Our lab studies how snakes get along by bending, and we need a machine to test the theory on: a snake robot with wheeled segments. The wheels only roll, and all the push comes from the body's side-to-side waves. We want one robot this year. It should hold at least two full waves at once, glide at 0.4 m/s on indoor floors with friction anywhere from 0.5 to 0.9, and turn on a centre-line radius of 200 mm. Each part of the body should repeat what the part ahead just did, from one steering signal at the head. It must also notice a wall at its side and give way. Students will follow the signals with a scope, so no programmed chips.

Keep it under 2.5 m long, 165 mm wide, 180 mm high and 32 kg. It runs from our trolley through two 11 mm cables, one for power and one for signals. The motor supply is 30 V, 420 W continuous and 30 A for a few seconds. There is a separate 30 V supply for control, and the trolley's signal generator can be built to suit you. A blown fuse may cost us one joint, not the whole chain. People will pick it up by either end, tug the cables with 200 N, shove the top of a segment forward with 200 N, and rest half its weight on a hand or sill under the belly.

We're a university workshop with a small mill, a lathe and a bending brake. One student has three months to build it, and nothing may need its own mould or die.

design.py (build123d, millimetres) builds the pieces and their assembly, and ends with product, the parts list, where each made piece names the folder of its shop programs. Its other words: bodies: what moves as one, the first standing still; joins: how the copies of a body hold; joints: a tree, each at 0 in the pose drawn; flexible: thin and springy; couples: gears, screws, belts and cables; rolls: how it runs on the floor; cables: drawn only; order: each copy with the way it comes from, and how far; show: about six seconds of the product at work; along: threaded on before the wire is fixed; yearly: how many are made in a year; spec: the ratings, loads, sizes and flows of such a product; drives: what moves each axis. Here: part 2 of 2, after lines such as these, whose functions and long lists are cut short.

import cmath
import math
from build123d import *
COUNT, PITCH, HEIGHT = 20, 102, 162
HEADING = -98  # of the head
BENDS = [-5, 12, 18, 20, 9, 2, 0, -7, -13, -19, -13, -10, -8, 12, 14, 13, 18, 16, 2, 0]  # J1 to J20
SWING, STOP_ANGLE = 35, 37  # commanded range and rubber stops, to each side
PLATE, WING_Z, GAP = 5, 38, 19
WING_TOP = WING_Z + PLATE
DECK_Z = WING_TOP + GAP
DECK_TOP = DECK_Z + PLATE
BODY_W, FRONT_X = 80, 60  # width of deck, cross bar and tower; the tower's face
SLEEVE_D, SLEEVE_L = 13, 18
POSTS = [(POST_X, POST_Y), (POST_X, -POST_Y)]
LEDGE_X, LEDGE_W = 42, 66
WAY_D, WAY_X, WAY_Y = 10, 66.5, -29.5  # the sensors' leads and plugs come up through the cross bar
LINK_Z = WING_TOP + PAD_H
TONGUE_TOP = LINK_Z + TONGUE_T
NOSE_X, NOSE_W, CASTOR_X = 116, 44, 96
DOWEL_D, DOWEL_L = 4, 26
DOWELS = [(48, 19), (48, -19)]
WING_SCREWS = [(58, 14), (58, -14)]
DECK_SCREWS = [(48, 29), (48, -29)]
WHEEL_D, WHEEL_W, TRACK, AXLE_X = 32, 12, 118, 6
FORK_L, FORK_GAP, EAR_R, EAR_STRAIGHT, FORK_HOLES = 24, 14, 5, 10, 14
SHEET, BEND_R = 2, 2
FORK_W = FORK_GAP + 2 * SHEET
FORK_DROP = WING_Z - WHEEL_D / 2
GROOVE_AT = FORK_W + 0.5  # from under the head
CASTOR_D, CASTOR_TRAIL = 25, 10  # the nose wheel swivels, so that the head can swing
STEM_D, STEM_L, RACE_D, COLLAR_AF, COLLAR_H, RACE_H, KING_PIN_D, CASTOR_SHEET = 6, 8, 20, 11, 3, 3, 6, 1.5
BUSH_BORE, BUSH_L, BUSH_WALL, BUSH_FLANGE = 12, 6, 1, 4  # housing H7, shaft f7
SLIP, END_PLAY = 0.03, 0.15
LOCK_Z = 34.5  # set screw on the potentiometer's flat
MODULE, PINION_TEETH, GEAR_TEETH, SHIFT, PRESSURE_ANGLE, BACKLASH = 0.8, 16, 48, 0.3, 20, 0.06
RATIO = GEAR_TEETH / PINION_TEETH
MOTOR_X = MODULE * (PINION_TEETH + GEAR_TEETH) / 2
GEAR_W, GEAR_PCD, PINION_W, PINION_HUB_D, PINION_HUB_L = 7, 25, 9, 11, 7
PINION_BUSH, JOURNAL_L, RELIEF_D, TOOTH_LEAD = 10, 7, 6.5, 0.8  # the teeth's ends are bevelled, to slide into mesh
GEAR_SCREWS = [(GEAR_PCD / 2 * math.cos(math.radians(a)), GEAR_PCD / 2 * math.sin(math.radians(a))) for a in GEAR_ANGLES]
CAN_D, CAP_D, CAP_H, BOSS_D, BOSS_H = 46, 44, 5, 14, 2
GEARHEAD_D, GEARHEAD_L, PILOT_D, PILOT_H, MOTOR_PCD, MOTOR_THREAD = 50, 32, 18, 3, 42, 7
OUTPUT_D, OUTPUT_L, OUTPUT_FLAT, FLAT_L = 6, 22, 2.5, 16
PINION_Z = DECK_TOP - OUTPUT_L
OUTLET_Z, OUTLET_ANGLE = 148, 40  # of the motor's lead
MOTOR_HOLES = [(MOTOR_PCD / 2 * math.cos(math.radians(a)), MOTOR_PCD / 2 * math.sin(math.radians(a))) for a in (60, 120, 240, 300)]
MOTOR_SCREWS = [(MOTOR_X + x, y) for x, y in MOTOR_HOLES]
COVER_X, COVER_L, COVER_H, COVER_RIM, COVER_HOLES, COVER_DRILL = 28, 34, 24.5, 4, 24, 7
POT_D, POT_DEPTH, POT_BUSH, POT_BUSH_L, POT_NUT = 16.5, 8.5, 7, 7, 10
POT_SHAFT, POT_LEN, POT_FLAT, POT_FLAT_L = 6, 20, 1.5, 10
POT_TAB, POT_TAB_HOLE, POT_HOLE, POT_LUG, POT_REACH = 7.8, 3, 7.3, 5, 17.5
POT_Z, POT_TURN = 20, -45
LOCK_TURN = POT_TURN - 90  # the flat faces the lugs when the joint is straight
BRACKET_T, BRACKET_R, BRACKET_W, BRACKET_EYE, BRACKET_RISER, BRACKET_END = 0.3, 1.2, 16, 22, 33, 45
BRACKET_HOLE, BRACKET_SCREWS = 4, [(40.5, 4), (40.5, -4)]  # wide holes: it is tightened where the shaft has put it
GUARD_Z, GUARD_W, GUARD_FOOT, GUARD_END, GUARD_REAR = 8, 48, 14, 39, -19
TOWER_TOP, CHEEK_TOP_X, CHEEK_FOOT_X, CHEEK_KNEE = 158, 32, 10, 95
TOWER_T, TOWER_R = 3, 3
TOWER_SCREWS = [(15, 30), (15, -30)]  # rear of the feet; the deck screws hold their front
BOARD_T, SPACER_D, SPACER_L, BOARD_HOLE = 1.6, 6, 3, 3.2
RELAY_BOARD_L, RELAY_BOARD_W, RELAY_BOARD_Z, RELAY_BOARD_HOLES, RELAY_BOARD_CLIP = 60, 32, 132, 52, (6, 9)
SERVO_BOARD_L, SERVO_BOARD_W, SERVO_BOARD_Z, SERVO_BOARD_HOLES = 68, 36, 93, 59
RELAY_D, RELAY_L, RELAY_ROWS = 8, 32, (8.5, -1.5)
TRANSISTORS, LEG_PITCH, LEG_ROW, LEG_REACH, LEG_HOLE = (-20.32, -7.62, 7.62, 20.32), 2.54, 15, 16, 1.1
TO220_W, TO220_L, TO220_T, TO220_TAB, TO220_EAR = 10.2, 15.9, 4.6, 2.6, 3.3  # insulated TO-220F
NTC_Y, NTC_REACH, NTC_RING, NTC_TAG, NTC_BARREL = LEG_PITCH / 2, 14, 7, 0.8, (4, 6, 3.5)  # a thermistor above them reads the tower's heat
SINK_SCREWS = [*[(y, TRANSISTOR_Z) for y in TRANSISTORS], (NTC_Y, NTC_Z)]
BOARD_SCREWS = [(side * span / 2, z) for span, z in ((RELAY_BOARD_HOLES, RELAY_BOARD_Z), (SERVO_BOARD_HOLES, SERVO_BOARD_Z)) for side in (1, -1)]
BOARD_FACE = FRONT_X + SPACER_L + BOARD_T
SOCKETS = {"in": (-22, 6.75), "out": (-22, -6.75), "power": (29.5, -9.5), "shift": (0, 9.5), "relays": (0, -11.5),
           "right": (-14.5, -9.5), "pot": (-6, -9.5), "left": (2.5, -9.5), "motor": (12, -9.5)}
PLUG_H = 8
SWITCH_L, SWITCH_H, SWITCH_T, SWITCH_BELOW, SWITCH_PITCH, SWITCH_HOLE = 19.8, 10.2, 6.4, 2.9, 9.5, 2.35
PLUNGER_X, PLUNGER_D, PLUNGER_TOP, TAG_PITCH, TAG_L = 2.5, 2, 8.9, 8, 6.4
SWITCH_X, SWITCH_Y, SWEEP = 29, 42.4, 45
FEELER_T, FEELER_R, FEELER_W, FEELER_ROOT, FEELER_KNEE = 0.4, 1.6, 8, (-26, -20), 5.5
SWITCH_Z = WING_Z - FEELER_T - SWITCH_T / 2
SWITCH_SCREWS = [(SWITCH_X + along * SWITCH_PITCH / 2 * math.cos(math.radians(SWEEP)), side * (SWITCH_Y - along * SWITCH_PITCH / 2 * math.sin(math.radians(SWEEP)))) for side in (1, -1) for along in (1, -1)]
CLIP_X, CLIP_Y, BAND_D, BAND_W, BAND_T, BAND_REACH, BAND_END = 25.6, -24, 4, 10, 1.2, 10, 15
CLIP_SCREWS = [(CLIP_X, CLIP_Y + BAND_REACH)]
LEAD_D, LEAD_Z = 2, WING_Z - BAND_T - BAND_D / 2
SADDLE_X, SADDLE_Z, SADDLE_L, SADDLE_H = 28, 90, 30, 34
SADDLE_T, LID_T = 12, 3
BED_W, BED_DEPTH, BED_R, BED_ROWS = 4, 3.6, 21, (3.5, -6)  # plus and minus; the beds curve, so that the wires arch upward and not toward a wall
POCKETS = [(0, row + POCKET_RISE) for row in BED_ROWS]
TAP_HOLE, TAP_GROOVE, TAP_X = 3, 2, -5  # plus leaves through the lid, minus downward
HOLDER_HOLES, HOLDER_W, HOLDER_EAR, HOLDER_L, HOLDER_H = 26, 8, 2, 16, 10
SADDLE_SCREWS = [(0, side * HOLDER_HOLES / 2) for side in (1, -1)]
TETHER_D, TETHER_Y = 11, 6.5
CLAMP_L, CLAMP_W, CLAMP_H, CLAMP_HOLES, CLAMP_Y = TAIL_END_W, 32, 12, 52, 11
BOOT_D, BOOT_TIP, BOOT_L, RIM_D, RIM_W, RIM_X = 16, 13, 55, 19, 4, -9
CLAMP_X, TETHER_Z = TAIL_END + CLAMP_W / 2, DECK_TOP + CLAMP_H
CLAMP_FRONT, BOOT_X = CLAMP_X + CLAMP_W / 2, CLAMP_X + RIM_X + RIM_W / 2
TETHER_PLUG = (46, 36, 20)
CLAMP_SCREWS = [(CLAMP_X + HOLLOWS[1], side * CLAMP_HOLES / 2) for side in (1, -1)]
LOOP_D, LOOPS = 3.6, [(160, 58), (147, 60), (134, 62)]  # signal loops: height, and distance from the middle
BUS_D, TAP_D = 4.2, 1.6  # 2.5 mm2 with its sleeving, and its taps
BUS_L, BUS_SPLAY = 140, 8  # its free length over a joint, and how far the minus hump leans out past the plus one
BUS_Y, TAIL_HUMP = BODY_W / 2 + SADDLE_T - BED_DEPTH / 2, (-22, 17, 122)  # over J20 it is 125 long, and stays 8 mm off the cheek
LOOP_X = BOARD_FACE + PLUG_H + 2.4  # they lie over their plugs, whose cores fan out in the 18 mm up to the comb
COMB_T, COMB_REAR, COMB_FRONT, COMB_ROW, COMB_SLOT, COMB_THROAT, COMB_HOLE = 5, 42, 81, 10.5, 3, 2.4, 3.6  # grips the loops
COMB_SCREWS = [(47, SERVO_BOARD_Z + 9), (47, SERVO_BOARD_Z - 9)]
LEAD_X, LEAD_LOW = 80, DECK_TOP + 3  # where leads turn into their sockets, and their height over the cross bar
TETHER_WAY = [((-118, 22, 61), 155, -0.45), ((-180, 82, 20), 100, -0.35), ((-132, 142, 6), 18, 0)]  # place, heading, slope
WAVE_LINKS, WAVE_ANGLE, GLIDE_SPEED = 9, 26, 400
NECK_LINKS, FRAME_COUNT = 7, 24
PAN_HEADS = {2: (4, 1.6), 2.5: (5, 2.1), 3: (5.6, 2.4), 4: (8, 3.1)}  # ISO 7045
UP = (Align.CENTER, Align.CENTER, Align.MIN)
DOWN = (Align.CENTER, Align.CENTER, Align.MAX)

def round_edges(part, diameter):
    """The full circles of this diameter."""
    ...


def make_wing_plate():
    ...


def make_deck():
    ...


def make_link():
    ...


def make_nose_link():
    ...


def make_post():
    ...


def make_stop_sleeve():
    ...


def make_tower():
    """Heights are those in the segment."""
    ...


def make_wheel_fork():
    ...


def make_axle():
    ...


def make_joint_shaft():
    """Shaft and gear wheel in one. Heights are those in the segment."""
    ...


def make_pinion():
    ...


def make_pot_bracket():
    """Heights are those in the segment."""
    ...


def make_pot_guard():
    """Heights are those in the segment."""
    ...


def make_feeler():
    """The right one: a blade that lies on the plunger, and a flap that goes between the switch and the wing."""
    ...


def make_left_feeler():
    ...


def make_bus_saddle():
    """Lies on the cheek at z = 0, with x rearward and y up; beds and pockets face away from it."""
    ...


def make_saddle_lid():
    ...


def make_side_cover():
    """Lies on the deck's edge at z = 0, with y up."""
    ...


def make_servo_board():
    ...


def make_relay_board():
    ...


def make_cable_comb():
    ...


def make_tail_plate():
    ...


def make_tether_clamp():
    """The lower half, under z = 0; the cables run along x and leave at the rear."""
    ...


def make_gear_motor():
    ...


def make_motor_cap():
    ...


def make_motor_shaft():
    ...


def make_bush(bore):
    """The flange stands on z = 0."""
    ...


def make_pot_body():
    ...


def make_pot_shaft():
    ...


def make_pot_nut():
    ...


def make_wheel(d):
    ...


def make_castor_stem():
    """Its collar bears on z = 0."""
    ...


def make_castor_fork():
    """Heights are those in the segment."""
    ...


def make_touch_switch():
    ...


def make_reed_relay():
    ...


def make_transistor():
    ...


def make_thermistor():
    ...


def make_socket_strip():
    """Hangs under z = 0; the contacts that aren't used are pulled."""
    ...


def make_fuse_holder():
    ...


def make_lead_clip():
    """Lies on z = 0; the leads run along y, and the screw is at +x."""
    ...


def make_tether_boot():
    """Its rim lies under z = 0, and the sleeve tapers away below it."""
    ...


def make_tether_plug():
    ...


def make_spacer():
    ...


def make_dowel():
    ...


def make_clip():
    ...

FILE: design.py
def make_pan_screw(d, length):
    head, height = PAN_HEADS[d]
    with BuildPart() as screw:
        Cylinder(head / 2, height, align=UP)
        fillet(round_edges(screw, head).sort_by(Axis.Z)[-1], height / 2)
        Cylinder(d / 2, length, align=DOWN)
        with Locations((0, 0, height)):
            Box(d, d / 5, height, mode=Mode.SUBTRACT)
            Box(d / 5, d, height, mode=Mode.SUBTRACT)
    return screw.part


def make_sunk_screw(length):
    with BuildPart() as screw:
        Cone(1.5, 3.36, 1.86, align=DOWN)
        Cylinder(1.5, length, align=DOWN)
        with BuildSketch():
            RegularPolygon(1, 6, major_radius=False)
        extrude(amount=-1.3, mode=Mode.SUBTRACT)
    return screw.part


def make_set_screw(length):
    with BuildPart() as screw:
        Cylinder(1.5, length, align=DOWN)
        chamfer(round_edges(screw, 3).sort_by(Axis.Z)[0], 0.35)
        with BuildSketch():
            RegularPolygon(0.75, 6, major_radius=False)
        extrude(amount=-1.2, mode=Mode.SUBTRACT)
    return screw.part


# Places: the twenty segments and the tail, what turns in each joint, each pinion and each wheel fork
FRAMES = [Rot(0, 0, HEADING)]
for bend in BENDS:
    FRAMES.append(FRAMES[-1] * Rot(0, 0, bend) * Pos(-PITCH, 0, 0))
SEGMENTS, HEAD, TAIL = FRAMES[:-1], FRAMES[0], FRAMES[-1]
HUBS = [frame * Pos(PITCH, 0, 0) for frame in FRAMES[1:]]
PINIONS = [frame * Pos(MOTOR_X, 0, 0) * Rot(0, 0, 180 / PINION_TEETH - RATIO * bend) for frame, bend in zip(SEGMENTS, BENDS)]
FORKS = [frame * Pos(AXLE_X, side * TRACK / 2, WING_Z) * Rot(0, 0, 90 - 90 * side) for frame in SEGMENTS for side in (1, -1)]
CASTOR = HEAD * Pos(CASTOR_X, 0, 0)
FLIP, RADIAL = Rot(180, 0, 0), Rot(0, 90, 0)
AXLE = Location((0, 0, -FORK_DROP), (90, 0, 0))  # in a fork, pointing inward
KEYED = Rot(0, 0, LOCK_TURN)
BUSHES = [Pos(0, 0, WING_TOP), Pos(0, 0, DECK_Z) * FLIP]
FACE = Location(Plane((FRONT_X, 0, 0), x_dir=(0, 1, 0), z_dir=(1, 0, 0)))
CHEEK = Location(Plane((SADDLE_X, BODY_W / 2, SADDLE_Z), x_dir=(-1, 0, 0), z_dir=(0, 1, 0)))
RIGHT_CHEEK = Location((0, -BODY_W / 2, 0), (90, 0, 0))
COVERS = [Rot(0, 0, turn) * RIGHT_CHEEK * Pos(x, DECK_Z + PLATE / 2, 0) for turn, x in ((180, -COVER_X), (0, COVER_X))]  # left and right
SWITCHES = [Pos(SWITCH_X, SWITCH_Y, SWITCH_Z) * Rot(0, 0, 180 - SWEEP) * FLIP, Pos(SWITCH_X, -SWITCH_Y, SWITCH_Z) * Rot(0, 0, 180 + SWEEP)]
CLIP = Location((CLIP_X, CLIP_Y, WING_Z), 90) * FLIP
*BRIDGE, NTC = [FACE * Pos(y, z, -TOWER_T) * Rot(0, 180, 0) for y, z in SINK_SCREWS]  # NPN, PNP, PNP, NPN and the thermistor
PLUG_AT = Location((-56, 172, 0), 25)  # on the floor behind the tail


def placed(piece, frames, *spots):
    """Copies of a piece at these spots of each frame."""
    return [frame * spot * piece for frame in frames for spot in spots or [Location()]]


def at(spots, z, turn=Location()):
    return [Pos(x, y, z) * turn for x, y in spots]


if __name__ == "__main__":
    m3x6, m3x8, m4x12, m4x16 = (make_pan_screw(*size) for size in ((3, 6), (3, 8), (4, 12), (4, 16)))
    transistor = make_transistor()
    assembly = Compound(children=[
        *placed(make_wing_plate(), SEGMENTS, Pos(0, 0, WING_Z)),  # Wing plate
        *placed(make_deck(), SEGMENTS, Pos(0, 0, DECK_Z)),  # Deck
        HEAD * make_nose_link(),  # Nose link-1
        *placed(make_link(), FRAMES[1:]),  # Link
        *placed(make_dowel(), FRAMES, *at(DOWELS, WING_TOP + (GAP - DOWEL_L) / 2)),  # Dowel
        *placed(m4x12, SEGMENTS, *at(WING_SCREWS, WING_Z, FLIP)),  # Wing screw
        *placed(make_post(), SEGMENTS, *at(POSTS, WING_TOP)),  # Post
        *placed(make_stop_sleeve(), SEGMENTS, *at(POSTS, WING_TOP + (GAP - SLEEVE_L) / 2)),  # Stop sleeve
        *placed(m4x12, SEGMENTS, *at(POSTS, DECK_TOP)),  # Post screw
        *placed(make_tower(), SEGMENTS),  # Tower
        *placed(m4x16, SEGMENTS, *at(DECK_SCREWS, DECK_TOP + TOWER_T)),  # Deck screw
        *placed(m3x8, SEGMENTS, *at(TOWER_SCREWS, DECK_TOP + TOWER_T)),  # Tower screw
        *placed(make_bush(BUSH_BORE), SEGMENTS, *BUSHES),  # Joint bush
        *placed(make_bush(PINION_BUSH), SEGMENTS, Pos(MOTOR_X, 0, WING_TOP)),  # Pinion bush
        *placed(make_joint_shaft(), HUBS),  # Joint shaft
        *placed(make_sunk_screw(12), HUBS, *at(GEAR_SCREWS, LINK_Z, FLIP)),  # Gear screw
        *placed(make_gear_motor(), SEGMENTS, Pos(MOTOR_X, 0, DECK_TOP)),  # Gear motor
        *placed(make_motor_cap(), SEGMENTS, Pos(MOTOR_X, 0, HEIGHT - BOSS_H)),  # Motor cap
        *placed(make_motor_shaft(), PINIONS, Pos(0, 0, DECK_TOP)),  # Motor shaft
        *placed(make_sunk_screw(10), SEGMENTS, *at(MOTOR_SCREWS, DECK_Z, FLIP)),  # Motor screw
        *placed(make_pinion(), PINIONS, Pos(0, 0, PINION_Z)),  # Pinion
        *placed(make_set_screw(3), PINIONS, Pos(OUTPUT_FLAT - SLIP / 2 + 3, 0, PINION_Z + PINION_HUB_L / 2) * RADIAL),  # Pinion set screw
        *placed(make_pot_bracket(), SEGMENTS),  # Pot bracket
        *placed(make_pan_screw(3, 5), SEGMENTS, *at(BRACKET_SCREWS, WING_Z - BRACKET_T, FLIP)),  # Bracket screw
        *placed(make_pot_body(), SEGMENTS, Location((0, 0, POT_Z), POT_TURN)),  # Potentiometer
        *placed(make_pot_nut(), SEGMENTS, Pos(0, 0, POT_Z + BRACKET_T)),  # Pot nut
        *placed(make_pot_shaft(), HUBS, KEYED * Pos(0, 0, POT_Z)),  # Pot shaft
        *placed(make_set_screw(4), HUBS, KEYED * Pos(POT_FLAT + 4, 0, LOCK_Z) * RADIAL),  # Pot set screw
        *placed(make_pot_guard(), SEGMENTS),  # Pot guard
        *placed(m4x16, SEGMENTS, *at(POSTS, WING_Z - SHEET, FLIP)),  # Guard screw
        *placed(make_side_cover(), SEGMENTS, *COVERS),  # Side cover
        *placed(m3x8, SEGMENTS, *[cover * Pos(x, 0, LID_T) for cover in COVERS for x in (COVER_HOLES / 2, -COVER_HOLES / 2)]),  # Cover screw
        *placed(make_wheel_fork(), FORKS),  # Wheel fork
        *placed(m3x6, FORKS, *at([(FORK_HOLES / 2, 0), (-FORK_HOLES / 2, 0)], -SHEET, FLIP)),  # Fork screw
        *placed(make_wheel(WHEEL_D), FORKS, AXLE),  # Wheel
        *placed(make_axle(), FORKS, AXLE * Pos(0, 0, -FORK_W / 2)),  # Axle
        *placed(make_clip(), FORKS, AXLE * Location((0, 0, GROOVE_AT - FORK_W / 2), 90)),  # Axle clip
        CASTOR * Pos(0, 0, WING_Z) * make_castor_stem(),  # Castor stem-1
        CASTOR * make_castor_fork(),  # Castor fork-1
        CASTOR * Location((-CASTOR_TRAIL, 0, CASTOR_D / 2), (90, 0, 0)) * make_wheel(CASTOR_D),  # Castor wheel-1
        *placed(make_touch_switch(), SEGMENTS, *SWITCHES),  # Touch switch
        *placed(make_left_feeler(), SEGMENTS, SWITCHES[0]),  # Left feeler
        *placed(make_feeler(), SEGMENTS, SWITCHES[1]),  # Feeler
        *placed(make_pan_screw(2, 12), SEGMENTS, *at(SWITCH_SCREWS, WING_Z - SWITCH_T - FEELER_T, FLIP)),  # Switch screw
        *placed(make_lead_clip(), SEGMENTS, CLIP),  # Lead clip
        *placed(make_pan_screw(4, 8), SEGMENTS, *at(CLIP_SCREWS, WING_Z - 2 * BAND_T, FLIP)),  # Clip screw
        *placed(make_servo_board(), SEGMENTS, FACE * Pos(0, SERVO_BOARD_Z, SPACER_L)),  # Servo board
        *placed(make_socket_strip(), SEGMENTS, FACE * Pos(0, SERVO_BOARD_Z + LEG_ROW, SPACER_L)),  # Socket strip
        *placed(make_relay_board(), SEGMENTS, FACE * Pos(0, RELAY_BOARD_Z, SPACER_L)),  # Relay board
        *placed(make_reed_relay(), SEGMENTS, *[FACE * Pos(0, RELAY_BOARD_Z + row, SPACER_L + BOARD_T) for row in RELAY_ROWS]),  # Reed relay
        *placed(make_spacer(), SEGMENTS, *[FACE * spot for spot in at(BOARD_SCREWS, 0)]),  # Spacer
        *placed(m3x8, SEGMENTS, *[FACE * spot for spot in at(BOARD_SCREWS, SPACER_L + BOARD_T)]),  # Board screw
        *placed(transistor, SEGMENTS, BRIDGE[0], BRIDGE[3]),  # NPN transistor
        *placed(transistor, SEGMENTS, BRIDGE[1], BRIDGE[2]),  # PNP transistor
        *placed(m3x6, SEGMENTS, *[spot * Pos(0, 0, TO220_TAB) for spot in BRIDGE]),  # Transistor screw
        *placed(make_thermistor(), SEGMENTS, NTC),  # Thermistor
        *placed(make_pan_screw(3, 4), SEGMENTS, NTC * Pos(0, 0, NTC_TAG)),  # Thermistor screw
        *placed(make_cable_comb(), SEGMENTS, RIGHT_CHEEK),  # Cable comb
        *placed(m3x8, SEGMENTS, *[RIGHT_CHEEK * spot for spot in at(COMB_SCREWS, COMB_T)]),  # Comb screw
        *placed(make_bus_saddle(), SEGMENTS, CHEEK),  # Bus saddle
        *placed(make_saddle_lid(), SEGMENTS, CHEEK * Pos(0, 0, SADDLE_T)),  # Saddle lid
        *placed(make_fuse_holder(), SEGMENTS, CHEEK * Pos(0, 0, SADDLE_T + LID_T)),  # Fuse holder
        *placed(make_pan_screw(3, 20), SEGMENTS, *[CHEEK * spot for spot in at(SADDLE_SCREWS, SADDLE_T + LID_T + HOLDER_EAR)]),  # Saddle screw
        TAIL * Pos(0, 0, DECK_Z) * make_tail_plate(),  # Tail plate-1
        *placed(m4x12, [TAIL], *at(DECK_SCREWS, DECK_TOP)),  # Tail screw
        *placed(make_tether_clamp(), [TAIL * Pos(CLAMP_X, 0, TETHER_Z)], Location(), FLIP),  # Tether clamp
        *placed(make_tether_boot(), [TAIL], *at([(BOOT_X, CLAMP_Y), (BOOT_X, -CLAMP_Y)], TETHER_Z, RADIAL)),  # Tether boot
        *placed(make_pan_screw(4, 30), [TAIL], *at(CLAMP_SCREWS, TETHER_Z + CLAMP_H)),  # Clamp screw
        TAIL * PLUG_AT * make_tether_plug(),  # Tether plug-1
    ])


def of(k, *names):
    """The copies of these pieces in unit k (from 0); a name with a number has so many in each unit."""
    counted = [name if isinstance(name, tuple) else (name, 1) for name in names]
    return [f"{name}-{k * n + i + 1}" for name, n in counted for i in range(n)]


def body(k):
    return f"segment {k + 1}" if k < COUNT else "tail"


def point(frame, *xyz):
    return [round(v, 3) for v in (frame * Pos(*xyz)).position]


def way(frame, *xyz):
    return [round(v, 5) for v in (Location((0, 0, 0), frame.orientation) * Pos(Vector(*xyz).normalized())).position]


def thread(d, pitch, start, end, male=False):
    return {"male": male, "d": d, "pitch": pitch, "from": start, "to": end}


def made(folder, material, finish):
    return {"folder": folder, "material": material, "finish": finish}


def bought(name, material, finish, grams, **more):
    return {"bought": name, "material": material, "finish": finish, "grams": grams, **more}


FORK_SET = [("Wheel fork", 2), ("Axle", 2), ("Axle clip", 2), ("Fork screw", 4)]
OWN = ["Wing plate", "Deck", "Tower", ("Wing screw", 2), ("Post", 2), ("Stop sleeve", 2), ("Post screw", 2), ("Deck screw", 2), ("Tower screw", 2), ("Joint bush", 2), "Pinion bush",
       "Gear motor", "Motor cap", ("Motor screw", 4), "Pot bracket", ("Bracket screw", 2), "Potentiometer", "Pot nut", "Pot guard", ("Guard screw", 2), ("Side cover", 2), ("Cover screw", 4), *FORK_SET,
       ("Touch switch", 2), "Left feeler", "Feeler", ("Switch screw", 4), "Lead clip", "Clip screw",
       "Servo board", "Socket strip", "Relay board", ("Reed relay", 2), ("Spacer", 4), ("Board screw", 4), ("NPN transistor", 2), ("PNP transistor", 2), ("Transistor screw", 4),
       "Thermistor", "Thermistor screw", "Cable comb", ("Comb screw", 2), "Bus saddle", "Saddle lid", "Fuse holder", ("Saddle screw", 2)]
SWUNG = ["Link", "Joint shaft", ("Gear screw", 4), "Pot shaft", "Pot set screw"]  # in joint k, fast to the body behind it
NOSE = ["Nose link-1", "Castor stem-1"]
TAIL_END_PIECES = of(0, "Tail plate", ("Tail screw", 2), ("Tether clamp", 2), ("Tether boot", 2), ("Clamp screw", 2), "Tether plug")
UNITS, WHEELS, HEAD_WHEELS = range(COUNT), range(len(FORKS)), (0, 1)


def joins(k):
    return [
        *[[bush, plate, "press"] for bush, plate in zip(of(k, ("Joint bush", 2), "Pinion bush"), of(k, "Wing plate", "Deck", "Wing plate"))],
        *[[dowel, f"Link-{k + 1}", "press"] for dowel in of(k + 1, ("Dowel", 2))],
        *[[relay, f"Relay board-{k + 1}", "solder"] for relay in of(k, ("Reed relay", 2))],
        [*of(k, "Socket strip", "Servo board"), "solder"],
    ]


ABOVE, BELOW = [0, 0, 1], [0, 0, -1]


def put(copies, side=None, travel=40):
    return {"put": copies, "from": side, "travel": travel} if side else {"put": copies}


def wheel_steps(w):
    """Fork w goes under its plate, and takes its wheel."""
    return [put(of(w, "Wheel fork"), BELOW), put(of(w, ("Fork screw", 2)), BELOW), put(of(w, "Wheel"), BELOW), put(of(w, "Axle"), way(FORKS[w], 0, 1, 0)), put(of(w, "Axle clip"), BELOW)]


def link_steps(k):
    """Link k with the shaft of joint k."""
    return [put(of(k, "Link")), put(of(k + 1, ("Dowel", 2)), ABOVE), put(of(k, "Joint shaft"), ABOVE), put(of(k, ("Gear screw", 4)), BELOW)]


def feeler_steps(w):
    """Switch w goes under the flap of its feeler, and both go under their wing."""
    feeler = of(w // 2, ("Left feeler", "Feeler")[w % 2])
    inboard = way(SEGMENTS[w // 2] * SWITCHES[w % 2], 0, -1, 0)
    return [{"group": f"feeler {w + 1}", "steps": [put(feeler), put(of(w, "Touch switch"), inboard, 20)]}, put([f"@feeler {w + 1}"], BELOW)]


def chassis_steps(k):
    """The wing plate with its bushes, wheels and touch switches, screwed to its link."""
    first = link_steps(k - 1) if k else [put(["Nose link-1"]), put(of(0, ("Dowel", 2)), ABOVE), put(of(0, "Castor stem", "Castor fork", "Castor wheel"), BELOW)]
    return [
        *first,
        put(of(k, "Wing plate"), BELOW),
        put(of(k, ("Wing screw", 2)), BELOW),
        put(of(2 * k, "Joint bush") + of(k, "Pinion bush"), ABOVE),
        *[step for w in (2 * k, 2 * k + 1) for step in wheel_steps(w) + feeler_steps(w)],
        put(of(k, ("Switch screw", 4)), BELOW),
    ]


def tower_steps(k):
    front, rear, right = (way(SEGMENTS[k], *side) for side in ((1, 0, 0), (-1, 0, 0), (0, -1, 0)))
    return [
        put(of(k, "Tower")),
        put(of(k, ("NPN transistor", 2), ("PNP transistor", 2), "Thermistor"), rear, 70),
        put(of(k, ("Transistor screw", 4), "Thermistor screw"), rear, 70),
        put(of(k, ("Spacer", 4)), front),
        {"group": f"servo {k + 1}", "steps": [put(of(k, "Servo board")), put(of(k, "Socket strip"), rear)]},
        put([f"@servo {k + 1}"], front),
        {"group": f"relays {k + 1}", "steps": [put(of(k, "Relay board")), put(of(k, ("Reed relay", 2)), front)]},
        put([f"@relays {k + 1}"], front),
        put(of(k, ("Board screw", 4)), front),
        put(of(k, "Cable comb"), right),
        put(of(k, ("Comb screw", 2)), right),
    ]


def closing_steps(k):
    """Segment k, once the shaft stands in its lower bush. The chain lies on a narrow trestle, so that its underside is free."""
    left = way(SEGMENTS[k], 0, 1, 0)
    return [
        {"group": f"deck {k + 1}", "steps": [put(of(k, "Deck")), put(of(2 * k + 1, "Joint bush"), BELOW),
                                             put(of(k, ("Post", 2)), BELOW), put(of(k, ("Post screw", 2)), ABOVE), put(of(k, ("Stop sleeve", 2)), BELOW)]},
        put([f"@deck {k + 1}"], ABOVE, 110),
        {"group": f"tower {k + 1}", "steps": tower_steps(k)},
        put([f"@tower {k + 1}"], ABOVE, 110),
        put(of(k, ("Deck screw", 2), ("Tower screw", 2)), ABOVE, 110),
        {"group": f"drive {k + 1}", "steps": [put(of(k, "Gear motor", "Motor cap", "Motor shaft")), put(of(k, "Pinion"), BELOW), put(of(k, "Pinion set screw"), way(PINIONS[k], 1, 0, 0))]},
        put([f"@drive {k + 1}"], ABOVE, 130),
        put(of(k, ("Motor screw", 4)), BELOW, 70),
        {"group": f"sensor {k + 1}", "steps": [put(of(k, "Pot bracket")), put(of(k, "Potentiometer", "Pot shaft"), BELOW), put(of(k, "Pot nut"), ABOVE)]},
        put([f"@sensor {k + 1}"], BELOW),
        put(of(k, "Pot set screw"), way(HUBS[k] * KEYED, 1, 0, 0), 20),
        put(of(k, "Lead clip"), BELOW),
        put(of(k, ("Bracket screw", 2), "Clip screw"), BELOW),
        put(of(k, "Pot guard"), BELOW),
        put(of(k, ("Guard screw", 2)), BELOW),
        *[put(of(2 * k + i, piece), way(SEGMENTS[k], 0, 1 - 2 * i, 0)) for i in (0, 1) for piece in ("Side cover", ("Cover screw", 2))],
        *[put(of(k, piece), left) for piece in ("Bus saddle", "Saddle lid", "Fuse holder", ("Saddle screw", 2))],
    ]


def order():
    steps = []
    for k in range(COUNT + 1):
        steps += [{"group": f"chassis {k + 1}", "steps": chassis_steps(k) if k < COUNT else link_steps(k - 1)}, put([f"@chassis {k + 1}"], ABOVE if k else None, 80)]
        steps += closing_steps(k - 1) if k else []
    tail = [["Tail plate-1"], of(0, ("Tail screw", 2)), ["Tether clamp-1"], of(0, ("Tether boot", 2)), ["Tether clamp-2"], of(0, ("Clamp screw", 2)), ["Tether plug-1"]]
    return steps + [put(copies, ABOVE) for copies in tail]


def lead(k, d, finish, *corners):
    """A lead within segment k, laid round these corners in bends of a little over three diameters."""
    corners = [Vector(corner) for corner in corners]
    stations = [(corners[0], corners[1] - corners[0])]
    for before, corner, after in zip(corners, corners[1:], corners[2:]):
        inward, outward = (corner - before).normalized(), (after - corner).normalized()
        back = 3.3 * d * math.tan(math.radians(inward.get_angle(outward)) / 2)
        stations += [(corner - inward * back, inward), (corner + outward * back, outward)]
    stations.append((corners[-1], corners[-1] - corners[-2]))
    return cable(d, finish, *[(k, FRAMES[k], spot, heading) for spot, heading in stations])


def cable(d, finish, *stations):
    """Each station: the body that holds it, and a frame with a point and a heading in it."""
    return {"d": d, "finish": finish, "through": [[body(k), point(frame, *spot), way(frame, *heading)] for k, frame, spot, heading in stations]}


def plugged(socket, board_z=SERVO_BOARD_Z, shift=0):
    """The last two corners of a lead that goes into an upright socket."""
    y, z = SOCKETS[socket]
    return [(LEAD_X, y, board_z + z + shift), (BOARD_FACE + PLUG_H, y, board_z + z + shift)]


def under_wing(x, angle, socket):
    """The corners of a sensor's lead, which lies at this angle in the clip: from x forward under the wing, up through the cross bar and into its socket."""
    _, across, up = Vector(0, LEAD_D / math.sqrt(3), 0).rotate(Axis.X, angle)
    y, z, riser = CLIP_Y + across, LEAD_Z + up, (WAY_X - 1.5 - up, WAY_Y + across)
    return [(x, y, z), (LEDGE_X + 8, y, z), (*riser, z), (*riser, LEAD_LOW), (LEAD_X, SOCKETS[socket][0], LEAD_LOW), *plugged(socket)]


def leads(k):
    outlet = (Pos(MOTOR_X, 0, OUTLET_Z - 3) * Rot(0, 0, OUTLET_ANGLE) * Pos(GEARHEAD_D / 2 + 2, 0, 0)).position
    lug = (Location((0, 0, POT_Z - 3.3), POT_TURN) * Pos(0, 1.5 - POT_REACH, 0)).position
    left_tag, left_turn, right_tag, right_turn = ((switch * Pos(TAG_PITCH, -SWITCH_BELOW - TAG_L - reach, 0)).position for switch, turn in zip(SWITCHES, (4, 9)) for reach in (0, turn))
    found = [
        lead(k, LEAD_D, GREY, outlet, (outlet.X, outlet.Y, LEAD_LOW), (LEAD_X, SOCKETS["motor"][0], LEAD_LOW), *plugged("motor")),
        lead(k, 1.5, GREY, *plugged("shift")[::-1], *plugged("relays", RELAY_BOARD_Z)),
        lead(k, LEAD_D, WHITE, lug, (lug.X, lug.Y, LEAD_Z - 4), *under_wing(CLIP_X - 7, -30, "pot")),  # inside the guard
        lead(k, LEAD_D, GREY, left_tag, left_turn, *under_wing(left_turn.X, 90, "left")),
        lead(k, LEAD_D, GREY, right_tag, right_turn, *under_wing(right_turn.X, 210, "right")),
    ]
    # The plus tap goes through the lid straight into the fuse, and on from there to the board; the minus tap leaves the saddle downward
    face, plus_z, corner_y = BODY_W / 2 + SADDLE_T, SADDLE_Z + POCKETS[0][1], BODY_W / 2 + 3
    fuse_x, fuse_y = SADDLE_X + HOLDER_W / 2, face + LID_T + HOLDER_EAR + 1
    minus_x, minus_y = SADDLE_X - TAP_X, face - TAP_GROOVE / 2
    plus, minus = plugged("power", shift=1.25), plugged("power", shift=-1.25)
    return found + [
        lead(k, TAP_D, GREY, (SADDLE_X, BUS_Y, plus_z), (SADDLE_X, face + LID_T, plus_z)),
        lead(k, TAP_D, GREY, (fuse_x, fuse_y, plus[0][2]), (fuse_x + 14, fuse_y, plus[0][2]), (FRONT_X, corner_y, plus[0][2]), (LEAD_X, corner_y, plus[0][2]), *plus),
        lead(k, TAP_D, GREY, (minus_x, minus_y, SADDLE_Z + BED_ROWS[1]), (minus_x, minus_y, DECK_TOP), (FRONT_X, corner_y, LEAD_LOW), (LEAD_X, corner_y, minus[0][2]), *minus),
    ]


def loops(k):
    """The three signal loops that arch over joint k on the right."""
    here, there, middle = FRAMES[k], FRAMES[k + 1], FRAMES[k] * Rot(0, 0, BENDS[k] / 2)
    x, comb, found = LOOP_X, [-BODY_W / 2, -BODY_W / 2 - COMB_T], []
    for row, (peak, out) in zip((1, 0, -1), LOOPS):
        leave, enter = ([(x, SOCKETS[socket][0], SERVO_BOARD_Z + SOCKETS[socket][1] + row * LOOP_D), *[(x, y, SERVO_BOARD_Z + slot + row * LOOP_D) for y in comb]]
                        for socket, slot in (("out", -COMB_ROW), ("in", COMB_ROW)))
        stations = [*[(k, here, spot, (0, -1, 0)) for spot in leave], (k, here, (x - 14, -out, leave[-1][2] + 5), (-1, 0, 0.8))]
        if k < COUNT - 1:
            stations += [(k + 1, middle, (6, -out - 3, peak), (-1, 0, 0)), (k + 1, there, (x + 2, comb[-1] - 15, enter[-1][2] + 10), (-0.25, 0.35, -0.9))]
            stations += [(k + 1, there, spot, (0, 1, 0)) for spot in enter[::-1]]
        else:
            stations += [(k + 1, middle, (-6, -out, peak - 20), (-1, 0.2, 0)), (k + 1, there, (CLAMP_FRONT, row * LOOP_D - CLAMP_Y, TETHER_Z), (-1, 0, 0))]
        found.append(cable(LOOP_D, WHITE, *stations))
    return found


def bus(row, pole):
    """One wire of the bus, from the head's saddle to the tether: through the bed and the splice in this row on each segment, and in a hump over each joint."""
    sin = SADDLE_L / 2 / BED_R
    cos, low, stations = math.sqrt(1 - sin ** 2), SADDLE_Z + row, []
    front, rear = ((SADDLE_X + side * SADDLE_L / 2, BUS_Y, low + BED_R * (1 - cos)) for side in (1, -1))
    for k in UNITS:
        here, middle = FRAMES[k], FRAMES[k] * Rot(0, 0, BENDS[k] / 2)
        span = ((here * Pos(*rear)).position - (FRAMES[k + 1] * Pos(*front)).position).length
        hump, heading = (SADDLE_X - PITCH / 2, BUS_Y - 1 + (pole < 0) * BUS_SPLAY, rear[2] + 0.45 * math.sqrt(BUS_L ** 2 - span ** 2)), (-1, 0, 0)
        if k == COUNT - 1:
            hump, heading = Vector(TAIL_HUMP) + (0, 0, row), (-1, -0.6, -0.6)
        stations += [(k, here, front, (-cos, 0, -sin))] if k else []
        stations += [(k, here, (SADDLE_X, BUS_Y, low), (-1, 0, 0)), (k, here, rear, (-cos, 0, sin)), (k + 1, middle, hump, heading)]
    return cable(BUS_D, WHITE, *stations, (COUNT, TAIL, (CLAMP_FRONT, CLAMP_Y, TETHER_Z + pole * BUS_D / 2), (-1, 0, 0)))


def tether(side):
    """The power cable (left) or the signal cable (right), through clamp and boot and round to the plug."""
    held = [(COUNT, TAIL, (x, side * CLAMP_Y, TETHER_Z), (-1, 0, 0)) for x in (CLAMP_FRONT, BOOT_X - BOOT_L)]
    free = [(COUNT, TAIL * Location(spot, heading), (0, -side * TETHER_Y, 0), (1, 0, slope)) for spot, heading, slope in TETHER_WAY]
    return cable(TETHER_D, WHITE, *held, *free, (COUNT, TAIL * PLUG_AT, (0, -side * TETHER_Y, TETHER_PLUG[2] / 2), (1, 0, 0)))


def head_jumper():
    """In the head's free socket: turns the generator's line into the first command."""
    (y, z), x = SOCKETS["in"], BOARD_FACE + PLUG_H
    return lead(0, 1.2, WHITE, *[(reach, y, SERVO_BOARD_Z + z + side * 4) for reach, side in ((x, 1), (x + 6, 1), (x + 6, -1), (x, -1))])


def posture(tick):
    """Each joint's place, as x + iy from the head's, and each body's heading, once the clock has passed the wave on by so many links."""
    drawn = [(HEAD.inverse() * frame).position.Y for frame in FRAMES]
    amplitude = PITCH * math.sin(math.radians(WAVE_ANGLE)) / (2 * math.sin(math.pi / WAVE_LINKS))
    places, headings = [0j], [0]
    for k in range(1, COUNT + 1):
        grown = math.sin(math.pi / 2 * min(k / NECK_LINKS, 1)) ** 2 * min((tick - k) / NECK_LINKS, 1)
        y = drawn[k - tick] if k >= tick else grown * amplitude * math.sin(2 * math.pi * (tick - k) / WAVE_LINKS)
        headings.append(math.asin((places[-1].imag - y) / PITCH))
        places.append(places[-1] - cmath.rect(PITCH, headings[-1]))
    return places, headings


def glide():
    """The show. The body goes forward as far as its track asks, and each wheel turns by its own way."""
    frames, roll, turned = [], 0, [0] * len(FORKS)
    for tick in range(1, FRAME_COUNT + 1):
        (before, was), (after, now) = posture(tick - 1), posture(tick)
        advance = (before[COUNT // 2 - 1] - after[COUNT // 2]).real
        for w in WHEELS:
            k, hub = w // 2, complex(AXLE_X, (-1) ** w * TRACK / 2)
            moved = advance + after[k] + hub * cmath.rect(1, now[k]) - before[k] - hub * cmath.rect(1, was[k])
            turned[w] += (moved * cmath.rect(1, -(was[k] + now[k]) / 2)).real / (WHEEL_D / 2)
        roll += advance
        bends = {f"J{k + 1}": round(math.degrees(now[k + 1] - now[k]) - BENDS[k], 1) for k in UNITS}
        wheels = {f"wheel {w + 1}": round(math.degrees(turned[w])) for w in WHEELS if w not in HEAD_WHEELS}
        frames.append({"move": {**bends, **wheels, "roll": round(roll)}, "seconds": round(advance / GLIDE_SPEED, 2), "steady": True})
    return frames

WHITE, GREY = "white plastic", "grey plastic"
MOTOR = "DC gear motor 46 mm, 24 V, 10 W, 0.7 A, 75:1 spur gearbox, 40 rpm, 1.4 N m"
POT = "conductive plastic potentiometer 16 mm, 10k linear, 300 degrees, 1 million turns, 6 mm D shaft, M7 bush"
SWIVEL = "swivel castor 25 x 12, rubber tread, ball race, stem M6 x 8, 15 kg"
COMPOSITE, SPRING_STRIP = "mild steel strip with sintered bronze and PTFE lining", "stainless spring steel 301"
ALUMINIUM, DURALUMIN, SHEET_ALUMINIUM = "aluminium 6061-T6", "aluminium 7075-T6", "aluminium 5052-H32"

product = {
    "name": "Snake robot",
    "yearly": 1,
    "pieces": {
        "Wing plate": made("wing_plate", ALUMINIUM, "aluminium"),
        "Deck": made("deck", ALUMINIUM, "aluminium"),
        "Link": made("link", DURALUMIN, "aluminium"),
        "Nose link": made("nose_link", DURALUMIN, "aluminium"),
        "Post": made("post", ALUMINIUM, "aluminium"),
        "Stop sleeve": made("stop_sleeve", "rubber", "black rubber"),
        "Tower": made("tower", SHEET_ALUMINIUM, "aluminium"),
        "Joint shaft": made("joint_shaft", "steel C45", "blackened steel"),
        "Pinion": made("pinion", "case-hardening steel 16MnCr5", "blackened steel"),
        "Pot bracket": {**made("pot_bracket", SPRING_STRIP, "stainless steel"), "flexible": True},
        "Pot guard": made("pot_guard", SHEET_ALUMINIUM, "aluminium"),
        "Feeler": {**made("feeler", SPRING_STRIP, "stainless steel"), "flexible": True},
        "Left feeler": {**made("left_feeler", SPRING_STRIP, "stainless steel"), "flexible": True},
        "Wheel fork": made("wheel_fork", "steel DC01", "zinc steel"),
        "Axle": made("axle", "stainless steel 303", "stainless steel"),
        "Servo board": made("servo_board", "FR4", "#4a4f48 plastic"),
        "Relay board": made("relay_board", "FR4", "black plastic"),
        "Cable comb": made("cable_comb", "acetal (POM)", "white plastic"),
        "Bus saddle": made("bus_saddle", "acetal (POM)", "black plastic"),
        "Saddle lid": made("saddle_lid", "acetal (POM)", "black plastic"),
        "Side cover": made("side_cover", "acetal (POM)", "black plastic"),
        "Tail plate": made("tail_plate", ALUMINIUM, "aluminium"),
        "Tether clamp": made("tether_clamp", ALUMINIUM, "aluminium"),
        "Gear motor": bought(MOTOR, "steel and copper", "dark grey paint", 525, threads=[thread(3, 0.5, [x, y, 0], [x, y, MOTOR_THREAD]) for x, y in MOTOR_HOLES]),
        "Motor cap": bought(MOTOR, "aluminium", "aluminium", 20),
        "Motor shaft": bought(MOTOR, "steel C45", "steel", 7),
        "Joint bush": bought("flanged composite bush 12 x 14 x 6, flange 20", COMPOSITE, "tin-plated steel", 3),
        "Pinion bush": bought("flanged composite bush 10 x 12 x 6, flange 18", COMPOSITE, "tin-plated steel", 2.6),
        "Potentiometer": bought(POT, "zinc steel", "zinc steel", 6.5, threads=[thread(POT_BUSH, 0.75, [0, 0, 0], [0, 0, POT_BUSH_L], male=True)]),
        "Pot shaft": bought(POT, "aluminium", "aluminium", 1.6),
        "Pot nut": bought(POT, "nickel brass", "nickel", 0.8, threads=[thread(POT_BUSH, 0.75, [0, 0, 0], [0, 0, 2.5])]),
        "Wheel": bought("castor wheel 32 x 12, bore 4, rubber tread on a nylon core, 10 kg", "pa6", "black rubber", 11),
        "Castor stem": bought(SWIVEL, "zinc steel", "zinc steel", 13, threads=[thread(STEM_D, 1, [0, 0, 0], [0, 0, STEM_L], male=True)]),
        "Castor fork": bought(SWIVEL, "zinc steel", "zinc steel", 15),
        "Castor wheel": bought(SWIVEL, "pa6", "black rubber", 6),
        "Touch switch": bought("subminiature microswitch 20 x 10 x 6.4, pin plunger, gold contacts, 0.1 A 30 V, solder", "pbt", "black plastic", 1.6),
        "Lead clip": bought("nylon P-clip 4 mm, 10 wide, M4, black", "pa6", "black plastic", 0.5, flexible=True),
        "Reed relay": bought("reed relay, 1 make contact, 24 V 12 mA coil", "steel and glass", "grey steel", 4),
        "NPN transistor": bought("Darlington transistor TIP122FP, 100 V 5 A, insulated TO-220F", "epoxy", "black plastic", 2),
        "PNP transistor": bought("Darlington transistor TIP127FP, 100 V 5 A, insulated TO-220F", "epoxy", "black plastic", 2),
        "Thermistor": bought("NTC thermistor 100k, B 3950, insulated in an M3 ring lug, solid leads", "tinned copper", "tin-plated steel", 0.8),
        "Socket strip": bought("pin header, female 1x19, 2.54 mm pitch, 5 mm high, 3 A", "pbt", "black plastic", 0.8),
        "Fuse holder": bought("fuse holder with two ears, with low-profile mini blade fuse 2 A 58 V", "pa6", "black plastic", 3),
        "Tether boot": bought("bend relief sleeve for 11 mm cable, 55 long, rim 19", "rubber", "white rubber", 5),
        "Tether plug": bought("rectangular cable plug, 10 pins, keyed, 250 V 25 A, with hood", "zinc", "light grey paint", 70),
        "Spacer": bought("aluminium round spacer M3 x 3, plain, outside 6", "aluminium", "aluminium", 0.16),
        "Dowel": {"bought": "ISO2338 4x26"},
        "Axle clip": {"bought": "DIN6799 3.2"},
        "Gear screw": {"bought": "ISO10642 M3x12"},
        "Motor screw": {"bought": "ISO10642 M3x10"},
        "Pinion set screw": {"bought": "ISO4026 M3x3"},
        "Pot set screw": {"bought": "ISO4026 M3x4"},
        **{f"{name} screw": {"bought": f"ISO7045 {size}"} for name, size in {
            "Wing": "M4x12", "Post": "M4x12", "Deck": "M4x16", "Tail": "M4x12", "Guard": "M4x16", "Cover": "M3x8", "Clamp": "M4x30", "Clip": "M4x8", "Fork": "M3x6", "Tower": "M3x8", "Comb": "M3x8",
            "Bracket": "M3x5", "Board": "M3x8", "Transistor": "M3x6", "Thermistor": "M3x4", "Saddle": "M3x20", "Switch": "M2x12"}.items()},
    },
    "bodies": {
        **{body(k): (of(k, *OWN) if k < COUNT else TAIL_END_PIECES) + of(k, ("Dowel", 2)) + (of(k - 1, *SWUNG) if k else NOSE) for k in range(COUNT + 1)},
        **{f"pinion {k + 1}": of(k, "Pinion", "Pinion set screw", "Motor shaft") for k in UNITS},
        **{f"wheel {w + 1}": of(w, "Wheel") for w in WHEELS},
        "nose swivel": ["Castor fork-1"],
        "nose wheel": ["Castor wheel-1"],
    },
    # The screws of frame, guards, gears, motors, forks and tether clamp, and all set screws, are set with medium thread lock. Transistors and thermistor lie on heat paste.
    # The teeth of pinion and joint shaft, and the bore and hub faces of each wheel, get synthetic PTFE grease at assembly and every 50 hours; treads and composite bushes stay dry.
    "joins": [[dowel, "Nose link-1", "press"] for dowel in of(0, ("Dowel", 2))] + [join for k in UNITS for join in joins(k)],
    "joints": [
        *[{"name": f"J{k + 1}", "type": "hinge", "on": body(k), "moves": body(k + 1), "at": point(SEGMENTS[k], 0, 0, TONGUE_TOP), "axis": ABOVE, "range": [-SWING - BENDS[k], SWING - BENDS[k]]} for k in UNITS],
        *[{"name": f"pinion {k + 1}", "type": "hinge", "on": body(k), "moves": f"pinion {k + 1}", "at": point(PINIONS[k], 0, 0, DECK_TOP), "axis": ABOVE} for k in UNITS],
        *[{"name": f"wheel {w + 1}", "type": "hinge", "on": body(w // 2), "moves": f"wheel {w + 1}", "at": point(FORKS[w], 0, 0, -FORK_DROP), "axis": way(SEGMENTS[w // 2], 0, 1, 0)} for w in WHEELS],
        {"name": "nose swivel", "type": "hinge", "on": body(0), "moves": "nose swivel", "at": point(CASTOR, 0, 0, WING_Z - COLLAR_H - RACE_H), "axis": ABOVE},
        {"name": "nose wheel", "type": "hinge", "on": "nose swivel", "moves": "nose wheel", "at": point(CASTOR, -CASTOR_TRAIL, 0, CASTOR_D / 2), "axis": way(HEAD, 0, 1, 0)},
    ],
    "couples": [{"follows": f"pinion {k + 1}", "drive": f"J{k + 1}", "ratio": -RATIO, "between": of(k, "Pinion", "Joint shaft")} for k in UNITS],
    # 1.4 N m at 40 rpm, through 3:1 and the bushes at 90%; twice that at the limit of 1.4 A.
    # The wheels stand near the joints and slip about 7 degrees, so the wave is short, and the side forces of its two lengths nearly cancel.
    # A shorter wave is too flat to draw the wheels and the tether at full speed; one of twelve links or more is for waxed floors only.
    "drives": [{"joint": f"J{k + 1}", "by": of(k, "Gear motor", "Motor shaft"), "rated": 3.8, "peak": 7.5, "speed": 80, "brake": False} for k in UNITS],
    "rolls": {"along": way(HEAD, 1, 0, 0), "wheels": [["nose wheel", "Castor wheel-1"], *[[f"wheel {w + 1}", f"Wheel-{w + 1}"] for w in HEAD_WHEELS]]},
    # Supplies, generator, clock, start and stop buttons are on the trolley, behind the tether plug. The stop button cuts the motor rail and grounds the run line,
    # which only the start button raises again. The signal rail stays on, so the commands are kept. The two grounds are bonded in the plug, and nowhere else.
    # Motor rail: 30 V, 30 A; gliding takes 5 to 8 A, all joints stalled 28 A for 3 s and then 14 A at most. Two pins of the plug for each pole, then the bus of extra-fine
    #   silicone wire, 2.5 mm2, 40 A, in glass sleeving from splice to splice. Each tap is crimped, soldered and sleeved, and feeds the servo board by a 2 A fuse and a 3 A plug.
    # Signal rail: 30 V, 0.4 A, limited to 1 A; by the lowest loops, for shift chain, potentiometers, thermistors and touch switches, so that an open fuse stops one motor only.
    # Run line: 30 V, 0.6 A at most; by the middle loops, feeds the bridges' drivers; as it rises, each current limit climbs from nothing over 10 s. The stop button draws 0.4 A back from it.
    # Clocks A and B, and their return: 24 V, 0.24 A each, 5.6 Hz, never overlapping; by the middle loops; each works one reed relay in every segment.
    # Generator line: 15 V +- 3.5 V for the whole swing; by the top loops to the head, whose jumper makes it the first command.
    # Command: from each segment's second hold buffer, by the top loop, to the first relay of the next. For its own servo the touches are added, and the sum is smoothed and held to +- 35 degrees.
    # Motor: 24 V, 0.7 A rated; from the servo board's bridge of 5 A Darlingtons, by a 2 A plug and the lead under the tower's face. The bridge limits it to 1.4 A, and after 3 s to 0.7 A.
    # Thermistor: 30 V, 0.8 mA; by the socket strip. From 61 C on the tower it lowers that limit, to nothing at 66 C.
    # Potentiometer: 30 V, 3 mA; by the lead on the right, into the error amplifier. A reading beyond 48 degrees, as any broken core gives, shuts the bridge.
    # Touch switches: 30 V, 1 mA, or 1.5 with both pressed; by their own leads to the servo's command, and by two cores of the lowest loops to both neighbours, which bend back by half as much.
    "cables": [*[wire for k in UNITS for wire in leads(k) + loops(k)], *map(bus, BED_ROWS, (1, -1)), head_jumper(), tether(1), tether(-1)],
    "order": order(),
    "show": glide(),
    # The gaps between segments are open: hands stay off while the rail is live.
    "spec": {"grams": 28000, "volts": 30, "watts": 420, "size": [None, None, HEIGHT], "loads": [
        {"joint": "J1", "newton_metres": 7.5},
        {"on": "Nose link-1", "newtons": 135, "way": ABOVE, "at": point(HEAD, NOSE_X, 0, WING_Z)},
        {"on": "Tower-1", "newtons": 200, "way": way(HEAD, 1, 0, 0), "at": point(HEAD, FRONT_X, 0, TOWER_TOP)},
        {"on": "Pot guard-1", "newtons": 135, "way": ABOVE, "at": point(HEAD, 0, 0, GUARD_Z)},
        {"on": "Tether clamp-1", "newtons": 200, "way": way(TAIL, -1, 0, 0), "at": point(TAIL, CLAMP_X, 0, TETHER_Z)},
    ]},
}
